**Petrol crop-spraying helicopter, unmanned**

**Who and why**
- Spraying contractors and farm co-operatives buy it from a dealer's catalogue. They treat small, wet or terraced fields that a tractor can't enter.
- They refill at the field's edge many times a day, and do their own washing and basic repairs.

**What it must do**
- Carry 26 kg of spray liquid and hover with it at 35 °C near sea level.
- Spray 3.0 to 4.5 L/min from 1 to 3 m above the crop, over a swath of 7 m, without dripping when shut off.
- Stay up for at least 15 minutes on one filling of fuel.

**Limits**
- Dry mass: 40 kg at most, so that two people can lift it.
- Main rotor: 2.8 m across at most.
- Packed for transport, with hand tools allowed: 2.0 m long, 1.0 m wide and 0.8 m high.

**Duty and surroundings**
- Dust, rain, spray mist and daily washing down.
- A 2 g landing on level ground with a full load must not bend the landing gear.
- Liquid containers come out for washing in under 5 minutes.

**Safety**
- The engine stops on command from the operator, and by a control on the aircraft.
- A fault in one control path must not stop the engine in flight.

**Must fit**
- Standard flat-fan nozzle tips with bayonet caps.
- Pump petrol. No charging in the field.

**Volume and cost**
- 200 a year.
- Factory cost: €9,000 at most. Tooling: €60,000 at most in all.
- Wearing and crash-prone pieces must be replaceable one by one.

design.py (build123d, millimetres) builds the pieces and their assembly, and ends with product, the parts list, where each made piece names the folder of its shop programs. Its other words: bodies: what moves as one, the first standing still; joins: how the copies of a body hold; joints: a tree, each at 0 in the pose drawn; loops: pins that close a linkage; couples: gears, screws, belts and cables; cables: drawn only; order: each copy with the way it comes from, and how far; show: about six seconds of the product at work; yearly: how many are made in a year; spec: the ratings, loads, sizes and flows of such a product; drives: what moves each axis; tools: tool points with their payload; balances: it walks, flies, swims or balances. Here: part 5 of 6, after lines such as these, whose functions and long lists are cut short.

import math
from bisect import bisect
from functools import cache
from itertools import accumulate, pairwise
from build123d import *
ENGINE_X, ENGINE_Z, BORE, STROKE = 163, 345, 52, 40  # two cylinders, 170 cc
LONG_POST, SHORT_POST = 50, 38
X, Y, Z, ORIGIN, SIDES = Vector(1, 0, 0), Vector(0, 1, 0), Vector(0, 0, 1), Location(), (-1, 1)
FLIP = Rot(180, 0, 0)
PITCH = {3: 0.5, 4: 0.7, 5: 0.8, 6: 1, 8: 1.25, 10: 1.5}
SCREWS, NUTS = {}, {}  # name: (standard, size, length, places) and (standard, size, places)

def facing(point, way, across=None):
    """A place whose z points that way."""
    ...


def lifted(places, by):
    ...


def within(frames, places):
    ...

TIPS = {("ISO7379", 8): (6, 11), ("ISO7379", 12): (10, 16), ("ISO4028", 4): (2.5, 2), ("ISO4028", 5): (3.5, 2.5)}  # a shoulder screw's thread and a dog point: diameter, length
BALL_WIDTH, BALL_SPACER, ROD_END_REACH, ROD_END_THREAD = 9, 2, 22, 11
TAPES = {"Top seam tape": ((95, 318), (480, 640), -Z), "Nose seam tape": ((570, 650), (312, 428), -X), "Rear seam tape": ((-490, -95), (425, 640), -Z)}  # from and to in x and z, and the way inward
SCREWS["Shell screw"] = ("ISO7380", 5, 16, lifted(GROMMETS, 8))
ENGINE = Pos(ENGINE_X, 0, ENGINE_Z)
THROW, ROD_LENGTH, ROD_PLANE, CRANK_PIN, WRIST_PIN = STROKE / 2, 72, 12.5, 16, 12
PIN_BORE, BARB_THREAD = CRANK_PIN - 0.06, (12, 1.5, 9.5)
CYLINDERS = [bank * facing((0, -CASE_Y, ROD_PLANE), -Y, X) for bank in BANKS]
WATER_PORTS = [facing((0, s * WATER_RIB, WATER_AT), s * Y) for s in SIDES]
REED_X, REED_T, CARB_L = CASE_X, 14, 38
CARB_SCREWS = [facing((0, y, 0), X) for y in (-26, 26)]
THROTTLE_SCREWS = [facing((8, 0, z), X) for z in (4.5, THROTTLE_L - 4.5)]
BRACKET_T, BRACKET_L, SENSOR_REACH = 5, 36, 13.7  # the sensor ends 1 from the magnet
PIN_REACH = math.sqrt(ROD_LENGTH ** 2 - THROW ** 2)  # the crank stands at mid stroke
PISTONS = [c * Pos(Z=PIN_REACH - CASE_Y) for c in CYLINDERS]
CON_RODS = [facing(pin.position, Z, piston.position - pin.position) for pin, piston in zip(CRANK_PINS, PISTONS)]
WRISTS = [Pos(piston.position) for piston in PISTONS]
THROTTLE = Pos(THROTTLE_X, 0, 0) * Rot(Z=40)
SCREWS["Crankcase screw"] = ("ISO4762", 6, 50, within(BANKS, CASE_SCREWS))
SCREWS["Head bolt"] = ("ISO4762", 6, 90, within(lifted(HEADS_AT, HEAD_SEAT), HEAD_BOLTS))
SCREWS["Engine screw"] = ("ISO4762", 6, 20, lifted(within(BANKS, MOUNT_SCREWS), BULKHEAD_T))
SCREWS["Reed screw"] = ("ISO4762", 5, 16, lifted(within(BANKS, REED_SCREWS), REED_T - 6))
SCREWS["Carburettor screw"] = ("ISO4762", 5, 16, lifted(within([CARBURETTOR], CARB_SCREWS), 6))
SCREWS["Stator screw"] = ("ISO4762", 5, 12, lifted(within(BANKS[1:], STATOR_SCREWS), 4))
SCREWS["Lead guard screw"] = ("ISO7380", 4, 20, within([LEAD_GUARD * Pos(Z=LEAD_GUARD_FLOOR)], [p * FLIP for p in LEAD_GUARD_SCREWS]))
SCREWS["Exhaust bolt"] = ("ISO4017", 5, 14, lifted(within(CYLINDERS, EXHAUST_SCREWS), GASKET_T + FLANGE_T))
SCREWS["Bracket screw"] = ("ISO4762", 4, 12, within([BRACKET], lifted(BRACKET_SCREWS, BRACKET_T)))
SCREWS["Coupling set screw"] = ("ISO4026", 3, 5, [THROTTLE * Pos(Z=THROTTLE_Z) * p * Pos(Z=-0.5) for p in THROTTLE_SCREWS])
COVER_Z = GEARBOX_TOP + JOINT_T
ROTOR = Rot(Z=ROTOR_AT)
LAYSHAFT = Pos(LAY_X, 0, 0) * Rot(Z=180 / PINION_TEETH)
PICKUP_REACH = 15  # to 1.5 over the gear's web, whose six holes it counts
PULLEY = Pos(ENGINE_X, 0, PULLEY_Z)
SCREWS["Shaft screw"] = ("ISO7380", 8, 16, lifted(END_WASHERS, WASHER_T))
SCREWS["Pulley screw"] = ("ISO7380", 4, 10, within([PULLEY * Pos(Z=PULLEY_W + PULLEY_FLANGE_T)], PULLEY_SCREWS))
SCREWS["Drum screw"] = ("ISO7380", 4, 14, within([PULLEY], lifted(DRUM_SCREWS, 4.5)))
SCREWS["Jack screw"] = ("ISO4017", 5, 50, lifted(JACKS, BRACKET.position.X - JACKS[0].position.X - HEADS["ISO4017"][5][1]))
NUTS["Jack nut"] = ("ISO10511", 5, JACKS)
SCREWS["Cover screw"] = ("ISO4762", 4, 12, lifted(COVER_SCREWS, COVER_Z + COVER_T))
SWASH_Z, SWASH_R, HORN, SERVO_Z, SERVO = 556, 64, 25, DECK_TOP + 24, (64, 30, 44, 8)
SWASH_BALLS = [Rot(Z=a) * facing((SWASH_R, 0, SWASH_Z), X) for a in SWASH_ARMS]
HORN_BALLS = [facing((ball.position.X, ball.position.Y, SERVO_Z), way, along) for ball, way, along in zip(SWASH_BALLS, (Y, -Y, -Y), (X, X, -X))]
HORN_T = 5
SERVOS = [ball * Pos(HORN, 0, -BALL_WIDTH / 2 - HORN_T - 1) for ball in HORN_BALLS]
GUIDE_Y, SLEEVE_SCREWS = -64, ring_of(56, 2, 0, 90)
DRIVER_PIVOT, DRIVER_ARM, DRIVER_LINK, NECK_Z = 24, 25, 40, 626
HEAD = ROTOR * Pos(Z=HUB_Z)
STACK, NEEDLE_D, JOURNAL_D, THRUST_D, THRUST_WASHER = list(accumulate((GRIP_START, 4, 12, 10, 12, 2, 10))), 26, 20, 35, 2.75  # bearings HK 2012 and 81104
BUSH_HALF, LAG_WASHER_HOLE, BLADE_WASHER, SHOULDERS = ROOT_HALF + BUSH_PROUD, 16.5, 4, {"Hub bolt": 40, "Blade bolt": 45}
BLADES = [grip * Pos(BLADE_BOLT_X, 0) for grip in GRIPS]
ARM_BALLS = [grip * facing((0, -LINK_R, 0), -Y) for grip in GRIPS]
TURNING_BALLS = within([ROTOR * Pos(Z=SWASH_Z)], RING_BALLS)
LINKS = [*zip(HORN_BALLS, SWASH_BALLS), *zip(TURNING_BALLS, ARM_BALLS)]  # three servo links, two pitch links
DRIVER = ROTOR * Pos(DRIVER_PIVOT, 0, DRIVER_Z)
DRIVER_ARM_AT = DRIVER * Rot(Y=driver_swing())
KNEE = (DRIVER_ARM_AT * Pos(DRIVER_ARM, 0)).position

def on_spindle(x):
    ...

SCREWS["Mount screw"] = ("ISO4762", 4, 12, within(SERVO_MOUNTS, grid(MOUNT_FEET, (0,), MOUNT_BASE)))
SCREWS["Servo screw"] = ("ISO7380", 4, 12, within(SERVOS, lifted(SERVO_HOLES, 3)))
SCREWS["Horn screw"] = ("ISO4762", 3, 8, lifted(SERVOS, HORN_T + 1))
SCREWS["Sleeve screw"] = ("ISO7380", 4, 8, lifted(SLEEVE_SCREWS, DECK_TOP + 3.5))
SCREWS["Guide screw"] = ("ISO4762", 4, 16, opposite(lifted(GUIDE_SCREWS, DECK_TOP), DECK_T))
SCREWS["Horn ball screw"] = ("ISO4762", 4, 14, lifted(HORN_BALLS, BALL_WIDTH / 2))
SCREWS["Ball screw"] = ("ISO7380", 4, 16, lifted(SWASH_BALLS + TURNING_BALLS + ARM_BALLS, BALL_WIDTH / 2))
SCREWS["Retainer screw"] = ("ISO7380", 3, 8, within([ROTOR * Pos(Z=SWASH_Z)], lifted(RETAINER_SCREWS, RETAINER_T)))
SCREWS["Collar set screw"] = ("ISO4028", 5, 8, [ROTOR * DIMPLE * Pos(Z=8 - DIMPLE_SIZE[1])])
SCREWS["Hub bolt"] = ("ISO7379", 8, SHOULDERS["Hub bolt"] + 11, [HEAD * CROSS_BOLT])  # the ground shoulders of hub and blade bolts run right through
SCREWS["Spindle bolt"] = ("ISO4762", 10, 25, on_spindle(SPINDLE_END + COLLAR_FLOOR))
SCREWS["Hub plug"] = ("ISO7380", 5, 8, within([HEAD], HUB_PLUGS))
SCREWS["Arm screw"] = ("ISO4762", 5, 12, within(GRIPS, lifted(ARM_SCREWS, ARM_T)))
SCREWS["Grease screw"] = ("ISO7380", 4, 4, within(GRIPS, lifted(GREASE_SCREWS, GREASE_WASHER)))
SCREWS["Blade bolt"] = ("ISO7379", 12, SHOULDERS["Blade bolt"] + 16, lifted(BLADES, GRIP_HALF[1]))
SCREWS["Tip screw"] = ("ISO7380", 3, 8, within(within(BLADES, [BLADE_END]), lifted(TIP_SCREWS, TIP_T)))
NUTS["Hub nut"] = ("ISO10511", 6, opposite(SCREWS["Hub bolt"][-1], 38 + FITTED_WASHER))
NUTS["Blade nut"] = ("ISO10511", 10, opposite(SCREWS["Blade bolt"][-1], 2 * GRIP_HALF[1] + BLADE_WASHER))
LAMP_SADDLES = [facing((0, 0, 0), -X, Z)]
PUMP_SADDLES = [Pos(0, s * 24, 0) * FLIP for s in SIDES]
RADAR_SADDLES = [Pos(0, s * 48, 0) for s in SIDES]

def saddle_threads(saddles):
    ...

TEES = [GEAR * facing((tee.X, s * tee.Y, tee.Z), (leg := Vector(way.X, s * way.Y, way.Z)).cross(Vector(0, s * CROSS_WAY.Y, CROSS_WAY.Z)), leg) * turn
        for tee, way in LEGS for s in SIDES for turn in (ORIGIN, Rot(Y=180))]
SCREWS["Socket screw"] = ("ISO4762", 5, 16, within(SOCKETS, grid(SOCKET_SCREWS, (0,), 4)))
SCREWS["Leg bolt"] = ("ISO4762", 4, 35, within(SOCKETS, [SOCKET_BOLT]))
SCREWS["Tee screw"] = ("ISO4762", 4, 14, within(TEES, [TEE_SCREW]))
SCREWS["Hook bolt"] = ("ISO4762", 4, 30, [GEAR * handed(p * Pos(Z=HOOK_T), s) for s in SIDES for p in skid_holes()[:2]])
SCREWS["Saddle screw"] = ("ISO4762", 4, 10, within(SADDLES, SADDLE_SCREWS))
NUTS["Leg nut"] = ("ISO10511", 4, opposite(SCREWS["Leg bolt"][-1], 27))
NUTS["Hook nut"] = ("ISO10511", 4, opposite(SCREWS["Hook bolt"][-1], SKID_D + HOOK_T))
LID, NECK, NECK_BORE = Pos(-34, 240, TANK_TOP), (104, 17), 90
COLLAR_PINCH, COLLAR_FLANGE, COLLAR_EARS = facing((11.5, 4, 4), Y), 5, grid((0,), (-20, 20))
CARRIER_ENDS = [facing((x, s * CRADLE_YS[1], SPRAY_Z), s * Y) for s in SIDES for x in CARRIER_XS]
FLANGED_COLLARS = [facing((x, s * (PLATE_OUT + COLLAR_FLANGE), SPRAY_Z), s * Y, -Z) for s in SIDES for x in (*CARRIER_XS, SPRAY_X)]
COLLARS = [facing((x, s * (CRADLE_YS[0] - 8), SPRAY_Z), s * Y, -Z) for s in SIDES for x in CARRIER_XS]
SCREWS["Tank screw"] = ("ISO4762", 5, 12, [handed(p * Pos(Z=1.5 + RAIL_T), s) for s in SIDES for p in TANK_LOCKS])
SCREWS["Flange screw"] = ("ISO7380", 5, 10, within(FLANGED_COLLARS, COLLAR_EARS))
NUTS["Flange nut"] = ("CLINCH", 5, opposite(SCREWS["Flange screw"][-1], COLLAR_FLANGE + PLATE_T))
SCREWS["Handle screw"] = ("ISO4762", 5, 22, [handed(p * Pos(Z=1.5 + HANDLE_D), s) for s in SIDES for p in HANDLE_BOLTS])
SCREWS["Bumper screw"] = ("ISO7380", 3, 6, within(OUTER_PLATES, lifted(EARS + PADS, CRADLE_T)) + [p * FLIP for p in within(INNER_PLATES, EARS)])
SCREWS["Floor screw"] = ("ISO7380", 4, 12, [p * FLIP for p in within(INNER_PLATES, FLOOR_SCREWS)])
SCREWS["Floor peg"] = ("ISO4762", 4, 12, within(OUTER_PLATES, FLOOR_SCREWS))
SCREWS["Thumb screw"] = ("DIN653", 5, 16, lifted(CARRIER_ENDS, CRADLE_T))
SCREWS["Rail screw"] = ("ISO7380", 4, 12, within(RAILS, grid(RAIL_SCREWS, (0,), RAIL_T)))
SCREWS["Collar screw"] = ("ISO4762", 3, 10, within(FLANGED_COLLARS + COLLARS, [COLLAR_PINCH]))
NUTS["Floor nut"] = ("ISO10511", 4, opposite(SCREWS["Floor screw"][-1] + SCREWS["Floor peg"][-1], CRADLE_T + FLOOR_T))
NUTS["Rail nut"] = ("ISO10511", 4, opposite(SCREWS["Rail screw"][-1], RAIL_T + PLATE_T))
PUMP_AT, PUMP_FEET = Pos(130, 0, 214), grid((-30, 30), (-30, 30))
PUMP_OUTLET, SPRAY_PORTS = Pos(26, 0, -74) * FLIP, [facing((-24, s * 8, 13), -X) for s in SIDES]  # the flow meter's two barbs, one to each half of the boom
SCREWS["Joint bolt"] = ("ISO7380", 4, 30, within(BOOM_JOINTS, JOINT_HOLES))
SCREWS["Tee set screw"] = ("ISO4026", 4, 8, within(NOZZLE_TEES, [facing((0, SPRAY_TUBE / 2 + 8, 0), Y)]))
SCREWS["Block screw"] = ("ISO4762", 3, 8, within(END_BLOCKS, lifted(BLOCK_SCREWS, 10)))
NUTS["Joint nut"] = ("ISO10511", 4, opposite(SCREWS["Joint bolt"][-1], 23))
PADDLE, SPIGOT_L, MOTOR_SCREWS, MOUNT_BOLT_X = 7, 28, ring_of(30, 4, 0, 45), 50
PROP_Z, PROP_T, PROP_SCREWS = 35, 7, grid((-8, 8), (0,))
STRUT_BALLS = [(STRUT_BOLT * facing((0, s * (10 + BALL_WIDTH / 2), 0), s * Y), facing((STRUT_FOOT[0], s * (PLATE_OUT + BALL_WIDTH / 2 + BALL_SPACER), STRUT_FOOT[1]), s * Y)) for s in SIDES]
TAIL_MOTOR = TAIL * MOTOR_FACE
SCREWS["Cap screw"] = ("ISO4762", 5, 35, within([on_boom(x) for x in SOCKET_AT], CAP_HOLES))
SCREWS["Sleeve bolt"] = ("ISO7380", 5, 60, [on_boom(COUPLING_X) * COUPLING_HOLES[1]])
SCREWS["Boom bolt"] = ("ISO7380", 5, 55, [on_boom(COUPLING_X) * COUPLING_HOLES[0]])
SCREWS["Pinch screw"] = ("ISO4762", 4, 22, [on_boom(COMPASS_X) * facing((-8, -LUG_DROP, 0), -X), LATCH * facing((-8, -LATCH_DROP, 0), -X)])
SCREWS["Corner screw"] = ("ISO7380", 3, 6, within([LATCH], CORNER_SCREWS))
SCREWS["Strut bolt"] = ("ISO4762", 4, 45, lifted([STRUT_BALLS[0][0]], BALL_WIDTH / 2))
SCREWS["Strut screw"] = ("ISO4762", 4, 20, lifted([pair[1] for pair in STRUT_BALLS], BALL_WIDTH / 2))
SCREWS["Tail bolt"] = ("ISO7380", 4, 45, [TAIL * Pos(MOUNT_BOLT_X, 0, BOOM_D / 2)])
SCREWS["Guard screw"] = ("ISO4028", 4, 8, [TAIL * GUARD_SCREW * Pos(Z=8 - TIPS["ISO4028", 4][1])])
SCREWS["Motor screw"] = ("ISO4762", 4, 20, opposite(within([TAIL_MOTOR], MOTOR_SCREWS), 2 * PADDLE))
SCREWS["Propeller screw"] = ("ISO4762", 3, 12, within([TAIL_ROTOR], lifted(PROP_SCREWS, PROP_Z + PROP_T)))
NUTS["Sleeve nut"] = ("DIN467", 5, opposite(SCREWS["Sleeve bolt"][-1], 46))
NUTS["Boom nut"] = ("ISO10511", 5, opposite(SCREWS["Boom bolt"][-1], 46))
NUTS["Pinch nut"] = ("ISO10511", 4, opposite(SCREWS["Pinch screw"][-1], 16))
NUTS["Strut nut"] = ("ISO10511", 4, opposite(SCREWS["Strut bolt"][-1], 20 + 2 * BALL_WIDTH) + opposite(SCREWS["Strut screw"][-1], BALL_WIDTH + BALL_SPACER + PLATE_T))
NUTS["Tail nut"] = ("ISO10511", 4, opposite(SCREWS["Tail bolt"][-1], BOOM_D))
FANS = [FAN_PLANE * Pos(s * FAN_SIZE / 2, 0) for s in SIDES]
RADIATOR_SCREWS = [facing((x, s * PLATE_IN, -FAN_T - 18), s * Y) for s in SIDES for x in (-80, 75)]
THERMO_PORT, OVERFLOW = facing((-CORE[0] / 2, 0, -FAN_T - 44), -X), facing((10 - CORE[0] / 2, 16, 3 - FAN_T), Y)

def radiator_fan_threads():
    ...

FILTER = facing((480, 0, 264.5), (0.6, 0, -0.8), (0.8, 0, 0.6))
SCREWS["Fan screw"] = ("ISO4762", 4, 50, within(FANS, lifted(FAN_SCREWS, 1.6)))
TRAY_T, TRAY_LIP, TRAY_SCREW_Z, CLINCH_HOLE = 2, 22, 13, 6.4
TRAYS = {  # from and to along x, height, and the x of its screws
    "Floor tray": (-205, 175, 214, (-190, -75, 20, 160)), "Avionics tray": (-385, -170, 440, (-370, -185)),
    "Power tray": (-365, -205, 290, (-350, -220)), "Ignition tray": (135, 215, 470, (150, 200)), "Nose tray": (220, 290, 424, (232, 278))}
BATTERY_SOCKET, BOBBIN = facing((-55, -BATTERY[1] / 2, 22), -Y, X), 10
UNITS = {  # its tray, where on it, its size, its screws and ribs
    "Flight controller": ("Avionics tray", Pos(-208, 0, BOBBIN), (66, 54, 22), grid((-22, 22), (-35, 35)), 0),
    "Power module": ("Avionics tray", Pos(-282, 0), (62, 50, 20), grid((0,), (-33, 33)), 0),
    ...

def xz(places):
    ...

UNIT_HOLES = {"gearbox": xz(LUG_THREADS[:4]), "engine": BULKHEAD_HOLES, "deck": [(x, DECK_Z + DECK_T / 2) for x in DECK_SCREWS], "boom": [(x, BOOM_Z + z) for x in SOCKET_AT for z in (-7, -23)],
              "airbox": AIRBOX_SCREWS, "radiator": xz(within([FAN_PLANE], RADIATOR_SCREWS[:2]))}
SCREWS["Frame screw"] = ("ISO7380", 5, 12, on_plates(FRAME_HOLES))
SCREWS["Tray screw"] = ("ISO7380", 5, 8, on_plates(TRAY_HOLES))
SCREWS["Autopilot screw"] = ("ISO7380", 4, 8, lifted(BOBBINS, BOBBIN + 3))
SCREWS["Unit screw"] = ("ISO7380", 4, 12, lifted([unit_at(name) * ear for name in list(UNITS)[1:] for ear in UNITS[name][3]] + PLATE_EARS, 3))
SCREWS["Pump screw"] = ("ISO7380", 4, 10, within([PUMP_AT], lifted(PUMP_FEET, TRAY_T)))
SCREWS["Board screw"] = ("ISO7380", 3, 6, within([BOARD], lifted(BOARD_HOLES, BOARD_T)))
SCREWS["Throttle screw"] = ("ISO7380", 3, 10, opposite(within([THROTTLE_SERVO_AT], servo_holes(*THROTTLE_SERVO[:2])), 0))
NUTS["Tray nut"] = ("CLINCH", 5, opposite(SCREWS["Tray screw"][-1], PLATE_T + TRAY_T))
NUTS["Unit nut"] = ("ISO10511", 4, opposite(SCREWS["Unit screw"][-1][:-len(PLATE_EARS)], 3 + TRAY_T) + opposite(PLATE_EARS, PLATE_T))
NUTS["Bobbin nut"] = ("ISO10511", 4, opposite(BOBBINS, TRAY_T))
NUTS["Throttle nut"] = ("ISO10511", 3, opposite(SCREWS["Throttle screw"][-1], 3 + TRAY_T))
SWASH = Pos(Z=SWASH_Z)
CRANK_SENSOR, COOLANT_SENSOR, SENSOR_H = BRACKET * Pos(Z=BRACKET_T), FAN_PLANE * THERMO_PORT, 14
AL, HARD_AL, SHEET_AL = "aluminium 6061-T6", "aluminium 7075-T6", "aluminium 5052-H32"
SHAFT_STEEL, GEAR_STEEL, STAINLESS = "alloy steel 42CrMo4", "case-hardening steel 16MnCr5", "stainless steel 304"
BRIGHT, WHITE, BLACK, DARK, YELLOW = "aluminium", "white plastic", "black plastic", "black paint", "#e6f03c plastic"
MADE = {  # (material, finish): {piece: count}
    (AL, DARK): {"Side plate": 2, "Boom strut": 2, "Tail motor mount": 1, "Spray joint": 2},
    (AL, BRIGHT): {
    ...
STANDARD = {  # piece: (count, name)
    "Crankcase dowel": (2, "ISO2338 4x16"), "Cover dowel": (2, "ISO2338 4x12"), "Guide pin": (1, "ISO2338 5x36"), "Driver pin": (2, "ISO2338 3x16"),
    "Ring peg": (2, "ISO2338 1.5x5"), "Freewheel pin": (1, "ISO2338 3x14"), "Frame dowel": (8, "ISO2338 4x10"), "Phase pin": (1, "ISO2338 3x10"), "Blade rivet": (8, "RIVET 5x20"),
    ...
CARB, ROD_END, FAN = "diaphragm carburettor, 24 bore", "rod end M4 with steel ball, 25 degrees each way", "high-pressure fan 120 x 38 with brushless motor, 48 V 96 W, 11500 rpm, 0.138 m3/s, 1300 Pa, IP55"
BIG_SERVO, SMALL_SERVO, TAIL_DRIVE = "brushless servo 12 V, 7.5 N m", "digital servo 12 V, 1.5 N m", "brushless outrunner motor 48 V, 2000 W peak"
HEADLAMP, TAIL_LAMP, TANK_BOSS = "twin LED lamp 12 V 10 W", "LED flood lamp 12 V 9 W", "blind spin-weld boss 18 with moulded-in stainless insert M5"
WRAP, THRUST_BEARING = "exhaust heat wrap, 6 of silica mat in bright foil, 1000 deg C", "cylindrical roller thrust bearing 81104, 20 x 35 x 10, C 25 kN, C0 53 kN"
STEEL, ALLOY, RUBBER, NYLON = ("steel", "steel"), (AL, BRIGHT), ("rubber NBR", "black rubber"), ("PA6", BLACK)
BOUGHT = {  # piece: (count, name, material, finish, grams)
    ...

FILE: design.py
    "Clutch": (1, "centrifugal clutch 78, three shoes, 25 N m, taper bore 1:10", "steel", "blackened steel", 330),
    **{f"{name} {ring}": (count, f"ball bearing {number} C4", "bearing steel 100Cr6", "steel", grams) for name, count, number, *weights in (
        ("Main bearing", 2, 6004, 42, 27), ("Pinion foot bearing", 1, 6002, 19, 11), ("Pinion neck bearing", 1, 6004, 42, 27), ("Mast bearing", 2, "6005-2RS", 48, 32))
       for ring, grams in zip(("outer", "inner"), weights)},
    "Drum bearing outer": (1, "double-row ball bearing 3202-2RS C4", *STEEL, 45), "Drum bearing inner": (1, "double-row ball bearing 3202-2RS C4", *STEEL, 21),
    "Belt": (1, "high-torque timing belt HTD 440-8M-20", "rubber CR", "black rubber", 50), "Freewheel": (1, "sprag freewheel CSK20PP, 50 N m", *STEEL, 110),
    "Sump cap": (2, "end cap seal 28 x 4 NBR, steel core", *RUBBER, 4),
    "Drain plug": (1, "magnetic drain plug M8", *STEEL, 8), "Breather": (1, "breather plug M8", "brass C360", "brass", 9), "Rotor speed pickup": (1, "Hall gear-tooth sensor M8, 5 V", *STEEL, 12),
    "Servo": (3, BIG_SERVO, AL, DARK, 190), "Servo shaft": (3, BIG_SERVO, *STEEL, 5), "Servo horn": (3, "splined servo horn 25", *ALLOY, 6),
    "Swash ball": (1, "spherical plain bearing GE30, PTFE lined", *STEEL, 70), "Swash race": (1, "spherical plain bearing GE30, PTFE lined", *STEEL, 70),
    "Mast slinger": (1, "water slinger ring 24 x 34 x 3, for a shaft of 25", "rubber EPDM", "black rubber", 2), "Snap ring": (1, "snap ring SW 55", "spring steel", "blackened steel", 5),
    "Bore snap ring": (2, "snap ring SB 47, for a bore", "spring steel", "blackened steel", 3.7),
    "Swash bearing inner": (1, "stainless thin ball bearing 6811-2RS C4", "stainless steel 420", "stainless steel", 33), "Swash bearing outer": (1, "stainless thin ball bearing 6811-2RS C4", "stainless steel 420", "stainless steel", 48),

    "Rod end": (11, ROD_END, *ALLOY, 4), "Rod end ball": (11, ROD_END, *STEEL, 2), "Strut end": (4, ROD_END, AL, DARK, 4), "Strut end ball": (4, ROD_END, *STEEL, 2),
    "Damper": (2, "polyurethane damper bush 15 x 26, 16 long when free", "TPU", "black rubber", 6), "Grip seal": (2, "sealing ring SD 20 x 26 x 4", *RUBBER, 2),
    "Grip bearing": (4, "drawn-cup needle bearing HK 2012", "bearing steel 100Cr6", "steel", 14), "Thrust housing washer": (2, THRUST_BEARING, *STEEL, 24), "Thrust shaft washer": (2, THRUST_BEARING, *STEEL, 13),
    "Hub bolt": (1, "shoulder screw ISO 7379 8 x 40, M6, 12.9", "steel", "blackened steel", 23), "Blade bolt": (2, "shoulder screw ISO 7379 12 x 45, M10, 12.9", "steel", "blackened steel", 62),
    "Hub washer": (1, "hardened washer 8.2 x 13 x 3", *STEEL, 2), "Blade washer": (2, "hardened washer 12.2 x 20 x 4", *STEEL, 6), "Grease washer": (4, "sealing ring DIN 7603 A 4 x 8 x 1", "copper", "copper", 0.3),
    "Spindle bolt": (2, "socket head screw ISO 4762 M10 x 25, 12.9, tightened to 45 N m", "steel", "blackened steel", 26), "Grip cap": (2, "end cap seal 35 x 7 NBR, steel core", *RUBBER, 7),
    "Collar set screw": (1, "set screw with dog point ISO 4028 M5 x 8", "steel", "blackened steel", 0.8),
    "Guard screw": (1, "set screw with dog point ISO 4028 M4 x 8", "steel", "blackened steel", 0.5),
    "Tee shell": (8, "half of a cast tee clamp for 20 tube", AL, DARK, 24), "Pipe saddle": (5, "pipe saddle clip 20", "steel", DARK, 9),
    "Headlamp": (1, HEADLAMP, AL, DARK, 150), "Headlamp lens": (2, HEADLAMP, "PC", "clear", 2), "Tail lamp": (1, TAIL_LAMP, AL, DARK, 110), "Tail lamp lens": (1, TAIL_LAMP, "PC", "clear", 5),
    "Water pump": (1, "brushless coolant pump 12 V 24 W", "PPS-GF40", "#b5a794 plastic", 270), "Height radar": (1, "24 GHz terrain radar 12 V 2 W", "PC", BLACK, 140),
    "Radiator": (1, "aluminium radiator 240 x 64 with pressure cap 1.1 bar", AL, DARK, 760), "Fan frame": (2, FAN, AL, DARK, 330), "Fan wheel": (2, FAN, *NYLON, 130), "Fan guard": (2, "wire fan guard 120", "steel", "chrome", 30),
    "Tube insert": (4, "threaded tube insert M5 for 16 x 1.5", *ALLOY, 5), "Shaft collar": (4, "slit shaft collar 16", AL, DARK, 12), "Bumper": (12, "rubber buffer 12 with M3 insert", *RUBBER, 1),
    "Flanged collar": (6, "flanged clamping collar 16", AL, DARK, 22), "Ignition switch": (1, "two-pole toggle switch 60 V 3 A, M6 bush", "steel", "chrome", 6),
    "Filler neck": (2, "spin-weld filler neck 104", "HDPE", WHITE, 34), "Suction tube": (2, "nylon tube 12 x 2", "PA12", "#c8c8c4 plastic", 7),
    "Tank lid": (2, "vented tank lid 104", "PP", YELLOW, 70), "Tank boss": (8, TANK_BOSS, "HDPE", WHITE, 1.2), "Tank boss insert": (8, TANK_BOSS, STAINLESS, "stainless steel", 3), "Level gauge": (2, "sight level gauge 110", "PC", "#e4e6e8 plastic", 22),
    "Tank valve": (2, "spin-weld tank valve, self-closing", "HDPE", BLACK, 9), "Tank grommet": (6, "tank grommet 8 x 12", "rubber FKM", "black rubber", 1),
    "Tank outlet": (2, "quick coupling with push-in elbow 12", "PP", BLACK, 40), "Strainer": (2, "in-line strainer 12, 50 mesh", "PP", "#2a2a70 plastic", 20),
    "Spray pump": (1, "brushless diaphragm pump 48 V 60 W, 5 L/min", "PP", BLACK, 390), "Push-in fitting": (10, "push-in fitting M8 for 8 hose", "brass C360", "chrome", 8),
    "Nozzle body": (4, "anti-drip nozzle body, top inlet", "PP", BLACK, 22), "End nozzle body": (2, "anti-drip nozzle body, side inlet", "PP", BLACK, 25),
    "Nozzle cap": (6, "bayonet nozzle cap", "acetal (POM)", "#12957a plastic", 6), "Nozzle tip": (6, "flat fan nozzle 110-02", "acetal (POM)", YELLOW, 1),
    "Boom clip": (5, "cable clip for 40 tube", *NYLON, 5), "Compass": (1, "GNSS receiver with compass 5 V", "ASA", WHITE, 45), "Ball spacer": (4, "spacer washer 4.3 x 8 x 2", *ALLOY, 0.3),
    "Tail motor stator": (1, TAIL_DRIVE, AL, DARK, 190), "Tail motor bell": (1, TAIL_DRIVE, "steel", DARK, 130), "Tail propeller": (1, "carbon propeller 470 x 150", "PA6-GF30", "dark grey plastic", 38),
    "Fuel neck": (1, "spin-weld filler neck 36", "HDPE", WHITE, 8), "Fuel cap": (1, "fuel cap 36 with filling and vent nipples", "HDPE", BLACK, 12), "Fuel nipple": (1, "fuel tank nipple 4", "brass C360", "brass", 6),
    "Fuel pick-up": (1, "weighted fuel pick-up with filter", "brass C360", "brass", 12), "Fuelling valve": (1, "self-closing fuelling valve, M6 bush", "brass C360", "chrome", 7),
    "Fuel level sensor": (1, "capacitive fuel level probe 104, 5 V", *ALLOY, 14), "Cable grommet": (6, "cable grommet 17 x 20", *RUBBER, 1), "Hose grommet": (1, "grommet 18 x 22", "silicone", "black rubber", 2),
    "Sleeve nut": (1, "self-locking knurled nut M5", *STEEL, 12), "Thumb screw": (4, "knurled screw DIN 653 M5 x 16 with locking patch", "steel", "blackened steel", 12),
    "Fuel tank strap": (2, "hook-and-loop strap 20 x 500", "fabric", "black fabric", 10), "Battery strap": (2, "hook-and-loop strap 20 x 560", "fabric", "black fabric", 11),
    "Battery": (1, "lithium battery 12S 44.4 V 5 Ah 45C with protection, fuse, thermistor and QS8 socket", "PVC", BLACK, 1350),
    "Battery plug": (1, "anti-spark plug QS8-S, 110 A, 300 A to start", "PA6", BLACK, 22), "Boom plug": (1, "three-pole plug pair MR60, 60 A peak", "PA6", "#e8c020 plastic", 8),
    "Flight controller": (1, "helicopter autopilot with IMU and barometer, 5 V", AL, DARK, 95), "Power module": (1, "converter 48 V to 12 V, 300 W, with a 5 V rail", AL, DARK, 120),
    "Receiver": (1, "radio link 2.4 GHz with a separate engine-stop output, 5 V", "ABS", BLACK, 40), "Generator controller": (1, "starter-generator controller 48 V 60 A, 160 A to start, fused outputs", AL, DARK, 240),
    "Pump controller": (1, "brushless pump controller 48 V 10 A with flow meter input, IP67", AL, DARK, 30), "Flow meter": (1, "turbine flow meter 0.5 to 6 L/min, 5 V", "PP", BLACK, 24),
    "Contactor": (1, "two-pole contactor 48 V 100 A, 300 A to start, with precharge and 48 V coil", *NYLON, 160), "Autopilot mount": (4, "silicone gel mount 10 x 10, M4 stud and insert, 25 Hz", "silicone", "black rubber", 3),
    "Tail controller": (1, "brushless motor controller 48 V 60 A", AL, DARK, 110), "Ignition box": (1, "twin CDI ignition 12 V 8 W", *ALLOY, 140)}
COUNTS = {**{name: count for group in MADE.values() for name, count in group.items()}, **{name: row[0] for name, row in (STANDARD | BOUGHT).items()}}


def xyz(v):
    return [round(c, 4) + 0 for c in (v.position if isinstance(v, Location) else Vector(v))]


def way_of(place):
    return xyz(place.z_axis.direction)


def of(name, *numbers):
    return [f"{name}-{n}" for n in numbers]


def nth(k, count):
    return range((k - 1) * count + 1, k * count + 1)


def every(*names):
    return [f"{name}-{n + 1}" for name in names for n in range(COUNTS[name])]


def threads(places, d, depth, pitch=None, male=False):
    return [{"male": male, "d": d, "pitch": pitch or PITCH[d], "from": xyz(p), "to": xyz(p * Pos(Z=-depth))} for p in places]


ROD_END_THREADS, M8_STUB = threads([facing((ROD_END_REACH, 0, 0), X)], 4, ROD_END_THREAD), lambda length: threads([ORIGIN], 8, length, male=True)
THREADS = {
    **{name: threads([ORIGIN], 5, 12, male=True) + threads([Pos(Z=length)], 5, 12) for name, length in (("Long post", LONG_POST), ("Short post", SHORT_POST))},
    "Spark plug": threads([ORIGIN], 10, 8.6, 1, True), "Reed valve": threads(within([Pos(REED_T, 0)], CARB_SCREWS), 5, 12), "Drain plug": M8_STUB(10), "Breather": M8_STUB(5),
    "Hose barb": threads([ORIGIN], BARB_THREAD[0], 9, BARB_THREAD[1], True), "Sleeve nut": threads([Pos(Z=11.5)], 5, 11.5), "Thumb screw": threads([ORIGIN], 5, 16, male=True),
    "Rotor speed pickup": M8_STUB(PICKUP_REACH), "Push-in fitting": M8_STUB(6), "Servo shaft": threads([Pos(Z=HORN_T - 0.5)], 3, 8), "Servo horn": threads([Pos(-HORN, 0, HORN_T + 1)], 4, HORN_T),
    "Rod end": ROD_END_THREADS, "Tee shell": threads([Pos(-15.5, 15.5, 10)], 4, 9.7), "Headlamp": threads(saddle_threads(LAMP_SADDLES), 4, 9),
    "Water pump": threads(saddle_threads(PUMP_SADDLES), 4, 9), "Height radar": threads(saddle_threads(RADAR_SADDLES), 4, 9),
    "Radiator": threads(RADIATOR_SCREWS, 5, 12) + threads(radiator_fan_threads(), 4, 12) + threads([THERMO_PORT], 8, 11), "Tube insert": threads([ORIGIN], 5, 16), "Bumper": threads([FLIP], 3, 3.6),
    "Tank boss insert": threads([Pos(Z=1.5)], 5, 11), "Spray pump": threads(PUMP_FEET, 4, 9) + threads([PUMP_OUTLET], BARB_THREAD[0], 9, BARB_THREAD[1]), "Nozzle body": threads([Pos(Z=7)], 8, 7, male=True),
    "End nozzle body": threads([facing((-25, 0, 0), -X)], 8, 7, male=True), "Tail motor stator": threads([p * FLIP for p in MOTOR_SCREWS], 4, 8),
    "Tail motor bell": threads(lifted(PROP_SCREWS, PROP_Z), 3, 7), "Tank lid": threads([Pos(Z=NECK[1])], NECK[0], 14, 4), "Fuel cap": threads([Pos(Z=16)], 36, 12, 3),
    **{name: threads([COLLAR_PINCH * Pos(Z=-4.6)], 3, 7) for name in ("Shaft collar", "Flanged collar")}, "Crank sensor": M8_STUB(SENSOR_REACH), "Coolant sensor": M8_STUB(10),
    **{name: threads([Pos(Z=-length)], *TIPS[SCREWS[name][:2]], male=True) for name, length in SHOULDERS.items()}, "Collar set screw": threads([ORIGIN], 5, 5.5, male=True), "Guard screw": threads([ORIGIN], 4, 6, male=True),
    "Throttle coupling": threads(THROTTLE_SCREWS, 3, 5), "Autopilot mount": threads([ORIGIN], 4, 10, male=True) + threads([Pos(Z=BOBBIN)], 4, 6),
    "Spindle bolt": threads([ORIGIN], 10, 25, male=True), "Flow meter": threads([ORIGIN], BARB_THREAD[0], 8, BARB_THREAD[1], True),
    "Fuelling valve": threads([Pos(Z=5)], 6, 8, 0.75, True), "Fuel neck": threads([Pos(Z=16)], 36, 12, 3, True),
    "Filler neck": threads([Pos(Z=NECK[1])], NECK[0], 14, 4, True), "Ignition switch": threads([Pos(Z=5)], 6, 8, 0.75, True)}
PIECES = {**{name: {"folder": name.lower().replace(" ", "_"), "material": material, "finish": finish} for (material, finish), group in MADE.items() for name in group},
          **{name: {"bought": bought} for name, (_, bought) in STANDARD.items()},
          **{name: dict(zip(("bought", "material", "finish", "grams"), row[1:])) for name, row in BOUGHT.items()}}
for name, listed in THREADS.items():
    PIECES[name]["threads"] = listed
for name in ("Piston ring", "Pin clip", "Snap ring", "Bore snap ring"):
    PIECES[name]["flexible"] = True
for name in ("Joint bolt", "Joint nut", "Block screw", "Tee set screw", "Tank screw", "Flange screw"):  # in the spray
    PIECES[name]["material"] = STAINLESS

TWO, THREE = (1, 2), (1, 2, 3)
BODIES = {
    "frame": ["Side plate-1"],
    "main rotor": every("Mast", "Main gear", "Mast key", "Mast bearing inner", "Hub", "Hub bolt", "Hub washer", "Hub nut", "Damper", "Spindle", "Spindle spacer", "Thrust shaft washer",
                        "Spindle bolt", "Driver collar", "Collar set screw", "Phase pin", "Thrust collar", "Hub plug", "Mast slinger"),
    "layshaft": every("Pinion shaft", "Large pulley", "Freewheel", "Freewheel key", "Freewheel pin", "Seal sleeve", "Pinion foot bearing inner", "Pinion neck bearing inner") + ["End washer-3", "Shaft screw-3", "Bore snap ring-1"],
    "clutch drum": every("Clutch drum", "Small pulley", "Drum bearing outer", "Pulley flange", "Pulley screw", "Drum screw"),
    "crankshaft": every("Crank top", "Crank bottom", "Centre web", "Crank pin", "Main bearing inner", "Generator rotor", "Generator key", "Clutch key", "Clutch", "Drum spacer", "Drum bearing inner")
    + of("End washer", 1, 2) + of("Shaft screw", 1, 2),
    **{f"connecting rod {k}": [f"{name}-{k}" for name in ("Connecting rod", "Big-end bearing", "Small-end bearing")] for k in TWO},
    **{f"piston {k}": [f"{name}-{k}" for name in ("Piston", "Piston ring", "Ring peg", "Wrist pin")] + of("Pin clip", 2 * k - 1, 2 * k) for k in TWO},
    "throttle": every("Throttle spindle", "Throttle coupling", "Coupling set screw", "Throttle servo shaft"),
    "swash slider": ["Swash ball-1"],
    "swashplate": every("Fixed ring", "Swash race", "Guide pin", "Swash bearing inner", "Snap ring") + of("Bore snap ring", 2) + of("Ball screw", 1, 2, 3) + of("Rod end ball", 2, 4, 6),
    "turning ring": every("Turning ring", "Swash bearing outer", "Bearing retainer", "Retainer screw") + of("Ball screw", 4, 5, 6) + of("Rod end ball", 7, 9, 11),
    **{f"servo {k}": [f"{name}-{k}" for name in ("Servo horn", "Servo shaft", "Horn screw", "Horn ball screw")] + of("Rod end ball", 2 * k - 1) for k in THREE},
    **{f"servo link {k}": of("Servo rod", k) + of("Rod end", 2 * k - 1, 2 * k) for k in THREE},
    **{f"pitch link {k}": of("Pitch rod", k) + of("Rod end", 2 * k + 5, 2 * k + 6) for k in TWO},
    "driver arm": every("Driver arm", "Driver pin"),
    "driver link": ["Driver eye-1", "Driver rod-1", "Rod end-11"],
    **{f"grip {k}": [f"{name}-{k}" for name in ("Blade grip", "Grip sleeve", "Grip seal", "Grip cap", "Thrust housing washer", "Pitch arm", "Blade bolt", "Blade washer", "Blade nut")] + of("Grip bearing", k, k + 2)
       + [copy for name in ("Arm screw", "Grease screw", "Grease washer", "Lag washer") for copy in of(name, *nth(k, 2))] + of("Ball screw", k + 6) + of("Ball spacer", k + 2) + of("Rod end ball", 2 * k + 6) for k in TWO},
    **{f"blade {k}": [f"{name}-{k}" for name in ("Main blade", "Blade core", "Blade tip", "Blade bush")] + of("Blade rivet", *nth(k, 4))
       + [copy for name in ("Blade cuff", "Tip screw") for copy in of(name, *nth(k, 2))] for k in TWO},
    "tail rotor": every("Tail motor bell", "Tail propeller", "Propeller screw"),
    **{f"fan {k}": of("Fan wheel", k) for k in TWO}}


def joint(moves, on, place, kind="hinge", name=None, **more):
    return {"name": name or moves, "type": kind, "on": on, "moves": moves, "at": xyz(place), "axis": way_of(place), **more}


def loop(a, b, place, **more):
    return {"between": [a, b], "at": xyz(place), "axis": way_of(place), **more}


SERVO_SWING, LINK_SWING, BLADE_FOLD = 38, [-25, 25], [-90, 90]
JOINTS = [
    joint("main rotor", "frame", HEAD), joint("layshaft", "frame", LAYSHAFT * Pos(Z=COVER_Z)), joint("crankshaft", "frame", ENGINE),
    joint("clutch drum", "crankshaft", PULLEY, name="clutch slip", holds_by="load"),  # free at idle, held by the shoes above 3500 rpm
    *(joint(f"connecting rod {k}", "crankshaft", place) for k, place in zip(TWO, CON_RODS)),
    *(joint(f"piston {k}", "frame", place, "slide", range=[round(ROD_LENGTH - PIN_REACH + s * THROW, 2) for s in SIDES]) for k, place in zip(TWO, PISTONS)),
    joint("throttle", "frame", THROTTLE * Pos(Z=ENGINE_Z), range=[-35, 40]),
    *(joint(f"servo {k}", "frame", place, range=[-SERVO_SWING, SERVO_SWING]) for k, place in zip(THREE, SERVOS)),
    joint("swash slider", "frame", SWASH, "slide", "collective", range=[-14, 11]),
    joint("swashplate", "swash slider", SWASH, "ball", "cyclic", range={"tilt": [-10, 10], "lean": [-10, 10], "turn": [-1, 1]}),
    joint("turning ring", "swashplate", SWASH),
    *(joint(f"servo link {k}", f"servo {k}", place, "ball", range=LINK_SWING) for k, place in zip(THREE, HORN_BALLS)),
    *(joint(f"pitch link {k}", "turning ring", place, "ball", range=LINK_SWING) for k, place in zip(TWO, TURNING_BALLS)),
    joint("driver arm", "main rotor", DRIVER * facing((0, 0, 0), Y), range=[-55, 45]), joint("driver link", "driver arm", DRIVER_ARM_AT * facing((DRIVER_ARM, 0, 0), Y), range=[-50, 50]),
    *(joint(f"grip {k}", "main rotor", place, name=f"blade pitch {k}", range=[-18, 18]) for k, place in zip(TWO, on_spindle(STACK[1]))),
    *(joint(f"blade {k}", f"grip {k}", place, name=f"blade lag {k}", range=BLADE_FOLD, holds_by=[f"Lag washer-{2 * k}", f"Blade cuff-{2 * k}"]) for k, place in zip(TWO, BLADES)),
    joint("tail rotor", "frame", TAIL_MOTOR), *(joint(f"fan {k}", "frame", place) for k, place in zip(TWO, FANS))]
LOOPS = [
    *(loop(f"connecting rod {k}", f"piston {k}", place) for k, place in zip(TWO, WRISTS)),
    *(loop(f"servo link {k}", "swashplate", place, type="ball") for k, place in zip(THREE, SWASH_BALLS)),
    *(loop(f"pitch link {k}", f"grip {k}", place, type="ball") for k, place in zip(TWO, ARM_BALLS)),
    loop("driver link", "turning ring", TURNING_BALLS[2], type="ball"),
    loop("frame", "swashplate", SWASH * facing((0, GUIDE_Y, 0), Y), type="slot", along=[0, 0, 1])]


def joined(how, *pairs):
    """Joins between the copies of two lists, which are dealt out evenly to each other."""
    rows = []
    for pair in pairs:
        a, b = (every(side) if isinstance(side, str) else side for side in pair)
        count = max(len(a), len(b))
        rows += [[a[k * len(a) // count], b[k * len(b) // count], how] for k in range(count)]
    return rows


TANKS, SKIDS = ["Tank right-1", "Tank left-1"], ["Skid right-1", "Skid left-1"]
SHELL = ["Front shell right-1", "Rear shell right-1", "Front shell left-1", "Rear shell left-1"]
CRANK, BOOMS = ["Crank top-1", "Crank bottom-1"], ["Front boom-1"] * 2 + ["Rear boom-1"] * 3
TRAY_OF_NUT = [f"{name}-1" for _ in SIDES for name, tray in TRAYS.items() for _ in tray[3]]
# Of the press joins, the horns sit on splines, the nozzle caps have bayonets, the airbox's inserts are melted in, the suction tubes sit in push-in collets
# and the intake hose has two clips. The straps close with hook and loop, the compass sits on adhesive foam, and the necks, valves and bosses are spin-welded
JOINS = [
    *joined("press", ("Cylinder liner", "Cylinder"), ("Main gear", "Mast"), ("Blade bush", "Blade cuff"), ("Phase pin", "Driver collar"), ("Frame dowel", of("Gear case", 1, 1) + of("Deck", 1, 1) + of("Gear case", 1, 1) + of("Deck", 1, 1)),
            ("Main bearing outer", "Crankcase half"), ("Main bearing inner", CRANK), ("Crank seal", "Crankcase half"), ("Crankcase dowel", ["Crankcase half-1"]), ("Crank pin", CRANK),
            ("Crank pin", "Centre web"), ("Wrist pin", "Piston"), ("Plug cap", "Spark plug"), ("Ring peg", "Piston"),
            ("Intake hose", "Carburettor"), ("Intake hose", "Airbox"), ("Airbox insert", "Airbox"), ("Air filter", "Airbox"), ("Drum bearing outer", "Small pulley"), ("Clutch drum", "Small pulley"), ("Drum bearing inner", "Crank top"),
            ("Freewheel", "Large pulley"), ("Pinion foot bearing outer", "Gear case"), ("Pinion foot bearing inner", "Pinion shaft"), ("Pinion neck bearing outer", "Gear cover"),
            ("Pinion neck bearing inner", "Pinion shaft"), ("Pinion seal", "Gear cover"), ("Mast seal", "Gear cover"), ("Cover dowel", "Gear case"), ("Sump cap", "Gear case"), ("Mast bearing outer", ["Gear case-1", "Deck-1"]),
            ("Mast bearing inner", "Mast"), ("Mast slinger", "Mast"), ("Servo horn", "Servo shaft"), ("Swash race", "Fixed ring"), ("Guide pin", "Fixed ring"), ("Swash bearing inner", "Fixed ring"),
            ("Swash bearing outer", "Turning ring"), ("Driver pin", "Driver arm"), ("Damper", "Hub"), ("Grip bearing", every("Blade grip") * 2), ("Grip seal", "Blade grip"), ("Grip cap", "Blade grip"),
            ("Level gauge", of("Tank grommet", 1, 2, 3, 4)), ("Suction tube", "Tank outlet"), ("Suction tube", "Strainer"), ("Nozzle tip", "Nozzle cap"), ("Nozzle cap", every("Nozzle body", "End nozzle body")),
            ("Battery plug", "Battery"), ("Fuel nipple", ["Tank grommet-5"]), ("Fuel level sensor", ["Tank grommet-6"]), ("Tray nut", TRAY_OF_NUT), ("Flange nut", "Side plate"), ("Board standoff", "Power tray")),
    *joined("stake", ("Blade rivet", "Main blade")),
    *joined("weld", ("Exhaust flange", "Exhaust header"), ("Exhaust header", "Muffler can"), ("Muffler can", of("Muffler top", 1, 2)), ("Muffler can", "Muffler bottom"), ("Exhaust stub", "Muffler bottom"),
            ("Filler neck", TANKS), ("Tank valve", TANKS), ("Tank boss", TANKS), ("Fuel neck", "Fuel tank")),
    *joined("snap", ("Tank outlet", "Tank valve")),
    *joined("glue", (SHELL[:2], SHELL[2:]), *((name, SHELL[name == "Rear seam tape"::2]) for name in TAPES), ("Blade cuff", "Main blade"), ("Blade core", "Main blade"),
            ("Strut end", "Boom strut"), ("Compass", ["Boom clamp-1"]),
            ("Tube insert", every("Carrier tube") * 2), ("Freewheel pin", "Large pulley"), ("Boom sleeve", "Front boom")),
    *joined("clamp", ("Tee shell", [skid for skid in SKIDS * 2 for _ in TWO]), ("Tee shell", "Cross tube"), ("Pipe saddle", of("Cross tube", 2, 2, 2, 1, 1)), ("Boom cap", "Front boom"),
            ("Flanged collar", every("Carrier tube", "Spray centre tube") * 2), ("Shaft collar", every("Carrier tube") * 2), ("End cover", "Spray arm"), ("Boom clamp", "Front boom"),
            ("Sleeve clamp", "Boom sleeve"), ("Boom clip", BOOMS)),
    *joined("tie", ("Fuel tank strap", "Fuel tank"), ("Battery strap", "Battery")),
    *joined("rests", (TANKS, "Cradle floor"))]


# ---------------------------------------------------------------- order of assembly
def put(copies, way=None, travel=60, **more):
    copies = [copies] if isinstance(copies, str) else copies
    return [{"put": copies, **({"from": xyz(way), "travel": travel} if way else {}), **more}]


def along_axes(name, places, travel=60, numbers=()):
    """Those copies, or all, each along its own z; what comes the same way goes in one step."""
    ways = {}
    for n in numbers or range(1, len(places) + 1):
        ways.setdefault(tuple(way_of(places[n - 1])), []).append(f"{name}-{n}")
    return [step for way, copies in ways.items() for step in put(copies, way, travel)]


def fasten(name, *numbers):
    row = SCREWS.get(name) or NUTS[name]
    return along_axes(name, row[-1], row[2] + 4 if name in SCREWS else 14, numbers)


def built(name, steps, way=None, travel=60, **more):
    return [{"group": name, "steps": steps}, *put(f"@{name}", way, travel, **more)]


def on_plate(name, side, spots=None):
    """Those screws of one side plate, or all of them."""
    return fasten(name, *(n for n, p in enumerate(SCREWS[name][-1], 1) if p.position.Y * side > 0 and (spots is None or xz([p])[0] in spots)))


def rings(name, k):
    return [f"{name} outer-{k}", f"{name} inner-{k}"]


def rod_end(k, name="Rod end"):
    return [f"{name}-{k}", f"{name} ball-{k}"]


def link(name, k, middle, ends, way):
    up = ends[1].position - ends[0].position
    return built(name, put(middle) + put(rod_end(2 * k - 1), -up.normalized(), 20) + put(rod_end(2 * k), up.normalized(), 20), way, 30)

def engine_steps():
    steps = put("Centre web-1")
    for k, up, end in zip(TWO, (Z, -Z), CRANK):
        steps += put(f"Crank pin-{k}", up) + built(f"rod {k}", put(f"Connecting rod-{k}") + put(of("Big-end bearing", k) + of("Small-end bearing", k), Z), up) + put(end, up)
    for k, up in zip(TWO, (Z, -Z)):
        dowels = put(every("Crankcase dowel"), -Z) if k == 1 else []
        steps += built(f"case half {k}", put(f"Crankcase half-{k}") + put(rings("Main bearing", k), -up) + put(f"Crank seal-{k}", up) + dowels, up, 130)
    steps += fasten("Crankcase screw")
    for k, out in zip(TWO, (-Y, Y)):
        # the pin clips, like the snap rings in bores, are squeezed, not opened, to go in
        steps += built(f"piston {k}", put(f"Piston-{k}") + put(f"Ring peg-{k}", -X, 10) + put(f"Piston ring-{k}", in_place="opened"), out) + put(f"Pin clip-{2 * k - 1}", in_place="opened")
        steps += put(f"Wrist pin-{k}", Z, 90) + put(f"Pin clip-{2 * k}", in_place="opened")
        head = put(f"Cylinder head-{k}") + put(of("Inner head seal", k) + of("Outer head seal", k), -out)
        steps += built(f"cylinder {k}", put(f"Cylinder-{k}") + put(f"Cylinder liner-{k}", out, 80), out) + built(f"head {k}", head, out)
        steps += fasten("Head bolt", *nth(k, 4)) + put(f"Spark plug-{k}", out) + put(f"Plug cap-{k}", out)
    steps += put("Engine bulkhead-1", -X) + fasten("Engine screw") + put("Reed valve-1", X) + fasten("Reed screw") + put(every("Carburettor", "Throttle spindle"), X) + fasten("Carburettor screw")
    steps += put("Throttle coupling-1", Z, 100) + fasten("Coupling set screw", 1) + put("Generator key-1", -X) + put("Generator stator-1", -Z) + fasten("Stator screw")
    steps += put("Lead guard-1", path=[[0, 0, -0.5], [-4, 0, 0], [0, 0, -40]]) + fasten("Lead guard screw") + put("Generator rotor-1", -Z)
    steps += built("crank sensor", put("Sensor bracket-1") + put("Crank sensor-1", -X), -X) + fasten("Bracket screw")
    steps += put("End washer-1", -Z) + put("Clutch key-1", X) + put("Clutch-1", Z, 70) + put("Drum spacer-1", Z)
    drum = put("Small pulley-1") + put(rings("Drum bearing", 1), Z) + put("Clutch drum-1", -Z) + fasten("Drum screw")
    return steps + built("drum", drum, Z, 70) + put("End washer-2", Z) + fasten("Shaft screw", 1, 2)


def gearbox_steps():
    """The lower bearings are pressed on their shafts first, by the inner ring. They then drop into the case, which is warmed to 110 deg C; the pinion goes first, as its bearing lies under the gear."""
    steps = put("Gear case-1") + put("Drain plug-1", -Z) + put(every("Cover dowel"), Z)
    steps += put(of("Frame dowel", 1, 2), -Y) + put(of("Frame dowel", 5, 6), Y)
    for k in TWO:
        steps += built(f"jack {k}", put(f"Jack screw-{k}") + put(f"Jack nut-{k}", -X, 20), X, 20)
    mast = put("Mast-1") + put("Mast key-1", (ROTOR * Pos(1, 0)).position) + put("Main gear-1", -Z) + put(rings("Mast bearing", 1), -Z)
    steps += built("pinion", put("Pinion shaft-1") + put(rings("Pinion foot bearing", 1), -Z), Z) + built("mast", mast, Z, 100) + put("Gear case gasket-1", Z, 280)
    cover = put("Gear cover-1") + put(every("Mast seal", "Pinion seal"), -Z) + put(rings("Pinion neck bearing", 1), -Z) + put(every("Breather", "Rotor speed pickup"), Z)
    steps += built("gear cover", cover, Z, 280) + fasten("Cover screw") + put("Sump cap-2", -Z, 10) + put("Seal sleeve-1", Z) + put("Freewheel key-1", LAYSHAFT.x_axis.direction, 20)
    return steps + built("large pulley", put("Large pulley-1") + put("Freewheel-1", -Z) + put("Freewheel pin-1", -Z) + put("Bore snap ring-1", in_place="opened"), Z) + put("End washer-3", Z) + fasten("Shaft screw", 3)


def deck_steps():
    steps = put("Deck-1") + put(rings("Mast bearing", 2), -Z) + put("Guide sleeve-1", Z) + fasten("Sleeve screw") + put("Swash guide-1", Z) + fasten("Guide screw")
    for k, place in zip(THREE, SERVOS):
        servo = put(f"Servo mount-{k}") + put(of("Servo", k) + of("Servo shaft", k), way_of(place)) + fasten("Servo screw", *nth(k, 4)) + put(f"Servo horn-{k}", way_of(place)) + fasten("Horn screw", k)
        steps += built(f"servo {k}", servo, Z, 120) + fasten("Mount screw", *nth(k, 2))
    return steps


def unit_steps(name, way):
    """A unit with its two screws and nuts."""
    numbers = nth([*UNITS, "Contactor", "Tail controller", "Expansion bottle"].index(name), 2)
    return put(f"{name}-1", way) + fasten("Unit screw", *numbers) + fasten("Unit nut", *numbers)


def tray(name, extras, way, travel):
    steps = put(f"{name}-1") + fasten("Tray nut", *(n for n, owner in enumerate(TRAY_OF_NUT, 1) if owner == f"{name}-1"))
    steps += [step for unit in list(UNITS)[1:] if UNITS[unit][0] == name for step in unit_steps(unit, Z)]
    return built(name.lower(), steps + extras, way, travel) + on_plate("Tray screw", 1, [(x, TRAYS[name][2] + TRAY_SCREW_Z) for x in TRAYS[name][3]])


def plate_steps(k, out):
    steps = put(f"Side plate-{k}") + fasten("Flange nut", *nth(k, 6))
    return steps + put(of("Tank rail", *nth(k, 2)), out) + fasten("Rail screw", *nth(k, 4)) + fasten("Rail nut", *nth(k, 4))


def frame_steps():
    """Each unit is screwed to the left plate as it goes in; the right plate closes the frame."""
    held = lambda unit: on_plate("Frame screw", 1, UNIT_HOLES[unit])
    steps = plate_steps(2, Y) + put("Hose grommet-1", Y) + put("Fuelling valve-1", -Y) + put("Panel nut-2", Y) + unit_steps("Tail controller", Y)
    steps += built("gearbox", gearbox_steps(), -Y, 160) + held("gearbox") + built("engine", engine_steps(), path=[[8, 0, 0], [0, -260, 0]]) + held("engine")
    steps += put("Belt-1", Z, 240) + put("Pulley flange-1", Z) + fasten("Pulley screw")
    steps += built("deck", deck_steps(), Z, 200) + put(of("Frame dowel", 7, 8), Y) + held("deck") + put("Sump cap-1", -Z, 10) + tray("Ignition tray", [], Z, 80)
    steps += tray("Nose tray", put(every("Throttle servo", "Throttle servo shaft"), Z) + fasten("Throttle screw") + fasten("Throttle nut"), Z, 110) + fasten("Coupling set screw", 2)
    steps += unit_steps("Expansion bottle", Y)
    fuel = put("Fuel tank-1") + put("Fuel neck-1", Z) + put("Tank grommet-5", X) + put("Fuel nipple-1", X) + put("Tank grommet-6", Z) + put("Fuel level sensor-1", Z, 120) + put("Fuel pick-up-1", Z, 150) + put("Fuel cap-1", Z)
    floor = put(of("Cable grommet", 1, 2), Z) + put("Spray pump-1", -Z) + fasten("Pump screw") + put("Flow meter-1", -Z) + built("fuel tank", fuel, Z) + put(every("Fuel tank strap"), in_place="wound")
    steps += tray("Floor tray", floor, -Y, 160) + tray("Power tray", put(every("Board standoff"), -Z, 20) + put("Switch board-1", Z) + fasten("Board screw"), -Y, 160)
    steps += put(every("Boom saddle"), -Y, 160) + held("boom") + put("Front boom-1", Z, 120) + put(every("Boom cap"), Z, 100) + fasten("Cap screw")
    steps += put(every("Cross spacer"), -Y, 160) + spacer_steps(2)
    autopilot = put(every("Autopilot mount"), Z) + fasten("Bobbin nut") + put("Flight controller-1", Z) + fasten("Autopilot screw")
    steps += tray("Avionics tray", put(of("Cable grommet", 3, 4, 5, 6), Z) + autopilot, Z, 80)
    airbox = put("Airbox-1") + put(of("Airbox insert", 1, 2), -Y) + put(of("Airbox insert", 3, 4), Y) + put(every("Air filter"), way_of(FILTER))
    steps += put("Intake hose-1", X, 260) + built("airbox", airbox, X, 140) + held("airbox")
    steps += built("radiator", put("Radiator-1") + put("Coolant sensor-1", way_of(COOLANT_SENSOR)), -Y, 160) + held("radiator")
    steps += built("right plate", plate_steps(1, -Y) + put("Ignition switch-1", Y) + put("Panel nut-1", -Y) + unit_steps("Contactor", -Y), -Y, 120)
    steps += put(of("Frame dowel", 3, 4), -Y) + on_plate("Frame screw", -1) + on_plate("Tray screw", -1) + spacer_steps(1)
    return steps + along_axes("Hose barb", within(CYLINDERS, WATER_PORTS), 20)


def spacer_steps(k):
    """The posts and leg sockets of one side, which hold the cross spacers."""
    out = SIDES[k - 1] * Y
    return put(of("Long post", *nth(k, 2)) + of("Short post", *nth(k, 2)) + of("Leg socket", *nth(k, 2)), out) + fasten("Socket screw", *nth(k, 4))


def landing_gear_steps():
    steps = []
    for k, out in zip(TWO, (-Y, Y)):
        hook = put(f"Wheel hook-{k}", way_of(SCREWS["Hook bolt"][-1][2 * k - 1])) + fasten("Hook bolt", *nth(k, 2)) + fasten("Hook nut", *nth(k, 2))
        steps += built(f"skid {k}", put(SKIDS[k - 1]) + hook, out, 120)
    steps += fasten("Leg bolt") + fasten("Leg nut")
    radar = put("Height radar-1", -Z) + put(of("Pipe saddle", 4, 5), Z) + fasten("Saddle screw", 7, 8, 9, 10)
    front = put("Water pump-1", Z) + put(of("Pipe saddle", 2, 3), -Z) + fasten("Saddle screw", 3, 4, 5, 6) + put("Headlamp-1", X) + put(every("Headlamp lens"), X) + put("Pipe saddle-1", -X) + fasten("Saddle screw", 1, 2)
    steps += built("rear cross tube", put("Cross tube-1") + radar, -X, 120) + built("front cross tube", put("Cross tube-2") + front, X, 120) + along_axes("Tee shell", TEES, 30) + fasten("Tee screw")
    for k in TWO:
        muffler = put(f"Muffler can-{k}") + put(f"Exhaust header-{k}", -X) + put(f"Exhaust flange-{k}", -X) + put(f"Muffler top-{k}", Z)
        muffler += built(f"muffler outlet {k}", put(f"Exhaust stub-{k}") + put(f"Muffler bottom-{k}", Z), -Z)
        steps += built(f"muffler {k}", muffler + put(f"Exhaust gasket-{k}", -X), Y * SIDES[k - 1], 140) + fasten("Exhaust bolt", *nth(k, 2))
        steps += put(f"Muffler wrap {('right', 'left')[k - 1]}-1", in_place="wound")
    return steps


def head_steps():
    turning = put("Turning ring-1") + put(rings("Swash bearing", 1), -Z) + put("Bearing retainer-1", -Z) + fasten("Retainer screw")
    swash = put("Fixed ring-1") + put(every("Swash race", "Swash ball"), -Z) + put("Bore snap ring-2", in_place="opened") + put("Guide pin-1", -Y) + built("turning ring", turning, Z) + put("Snap ring-1", in_place="opened")
    steps = built("swashplate", swash, Z, 130) + put("Mast slinger-1", Z, 90)
    for k in THREE:
        steps += link(f"servo link {k}", k, f"Servo rod-{k}", LINKS[k - 1], sum((p.z_axis.direction for p in LINKS[k - 1]), Vector()).normalized()) + fasten("Ball screw", k) + fasten("Horn ball screw", k)
    down, across = (TURNING_BALLS[2].position - KNEE).normalized(), ROTOR.y_axis.direction
    driver = put("Driver collar-1") + put("Phase pin-1", Z) + put("Driver arm-1", DRIVER_ARM_AT.x_axis.direction) + put("Driver eye-1", DRIVER_ARM_AT.x_axis.direction) + put(every("Driver pin"), across)
    steps += built("driver", driver + put("Driver rod-1", down) + put(rod_end(11), down), Z, 100) + fasten("Collar set screw") + fasten("Ball screw", 6)
    head = put("Hub-1") + fasten("Hub plug") + along_axes("Damper", on_spindle(0)) + put("Spindle-1", ROTOR.x_axis.direction, 160) + along_axes("Spindle spacer", on_spindle(0))
    for k, place in zip(TWO, on_spindle(0)):
        out = way_of(place)
        grip = put(f"Blade grip-{k}") + [step for copy in (f"Grip bearing-{k + 2}", f"Grip sleeve-{k}", f"Grip bearing-{k}", f"Grip seal-{k}") for step in put(copy, -Vector(out))]
        head += built(f"grip {k}", grip, out) + put(of("Thrust housing washer", k) + of("Thrust shaft washer", k), out) + put(f"Thrust collar-{k}", out) + fasten("Spindle bolt", k)
        head += put(f"Grip cap-{k}", out) + along_axes("Grease washer", SCREWS["Grease screw"][-1], 10, nth(k, 2)) + fasten("Grease screw", *nth(k, 2))
        head += put(f"Pitch arm-{k}", way_of(ARM_BALLS[k - 1])) + fasten("Arm screw", *nth(k, 2))
    steps += built("rotor head", head, Z) + fasten("Hub bolt") + put("Hub washer-1", way_of(NUTS["Hub nut"][-1][0]), 16) + fasten("Hub nut")
    for k in TWO:
        steps += put(f"Ball spacer-{k + 2}", way_of(ARM_BALLS[k - 1]), 10)
        steps += link(f"pitch link {k}", k + 3, f"Pitch rod-{k}", LINKS[k + 2], way_of(TURNING_BALLS[k - 1])) + fasten("Ball screw", k + 3) + fasten("Ball screw", k + 6)
    return steps


def tail_steps():
    steps = put("Boom clip-1", -X, 360) + put("Boom clamp-1", -X, 200) + put("Boom clip-2", -X, 170) + put("Boom clamp-2", -X, 80) + put("Compass-1", Z)
    steps += put(every("Tail lamp", "Tail lamp lens"), -Z)
    for k, (tail, foot), out in zip(TWO, STRUT_BALLS, (-Y, Y)):
        way = (foot.position - tail.position).normalized()
        steps += put(f"Ball spacer-{k}", out) + built(f"strut {k}", put(f"Boom strut-{k}") + put(rod_end(2 * k - 1, "Strut end"), -way) + put(rod_end(2 * k, "Strut end"), way), out)
    steps += fasten("Strut bolt") + fasten("Strut screw") + fasten("Strut nut") + put("Boom sleeve-1", -X) + put("Sleeve clamp-1", -X) + fasten("Corner screw")
    steps += fasten("Boom bolt") + fasten("Boom nut") + put("Boom plug-1", -X, 80)
    motor = put("Tail motor mount-1") + put("Tail guard-1", -Z) + fasten("Guard screw") + put(every("Tail motor stator", "Tail motor bell"), -Y) + fasten("Motor screw") + put("Tail propeller-1", -Y) + fasten("Propeller screw")
    rear = put("Rear boom-1") + put("Boom clip-3", X, 170) + put("Boom clip-4", -X, 220) + put("Boom clip-5", -X, 150) + built("tail motor", motor, -X, 240) + fasten("Tail bolt") + fasten("Tail nut")
    return steps + built("rear boom", rear, -X) + fasten("Sleeve bolt") + fasten("Sleeve nut") + fasten("Pinch screw") + fasten("Pinch nut")


def spray_steps():
    steps = put(every("Carrier tube"), -Y, 400) + put("Spray centre tube-1", -Y, 330) + along_axes("Flanged collar", FLANGED_COLLARS, 260) + fasten("Collar screw", *range(1, 7)) + fasten("Flange screw")
    steps += along_axes("Shaft collar", COLLARS, 260) + fasten("Collar screw", *range(7, 11)) + along_axes("Tube insert", CARRIER_ENDS)
    steps += put("Battery-1", -Z) + put(every("Battery strap"), in_place="wound") + put("Battery plug-1", -Y, 20)
    for k, out in zip(TWO, (-Y, Y)):
        inner = put(f"Inner cradle plate-{k}") + put(of("Bumper", *(8 + n for n in nth(k, 2))), out) + fasten("Bumper screw", *(8 + n for n in nth(k, 2)))
        inner += put(f"Cradle floor-{k}", out) + fasten("Floor screw", *nth(k, 2)) + fasten("Floor nut", *nth(k, 2))
        inner += put(f"Floor prop-{k}", -Z) + fasten("Floor peg", *nth(k, 2)) + fasten("Floor nut", *nth(k + 2, 2))
        steps += built(f"cradle {k}", inner, out, 260)
        tees = []
        for n in nth(k, 2):
            tee = put(f"Nozzle tee-{n}") + put(f"Push-in fitting-{2 * n - 1}", -Y) + put(f"Push-in fitting-{2 * n}", Y)
            tees.append(built(f"nozzle {n}", tee, out, 320))
        end = put(f"End block-{k}") + put(f"Push-in fitting-{k + 8}", -X) + put(f"End nozzle body-{k}", out)
        arm = put(f"Spray arm-{k}") + put(f"Spray joint-{k}", -out) + tees[1] + fasten("Tee set screw", 2 * k) + built(f"end nozzle {k}", end, out) + put(f"End cover-{k}", X) + fasten("Block screw", *nth(k, 4))
        steps += tees[0] + built(f"spray arm {k}", arm, out, 120)
    steps += fasten("Tee set screw", 1, 3) + fasten("Joint bolt") + fasten("Joint nut")
    return steps + put(every("Nozzle body"), -Z) + put(every("Nozzle cap"), -Z) + put(every("Nozzle tip"), -Z)
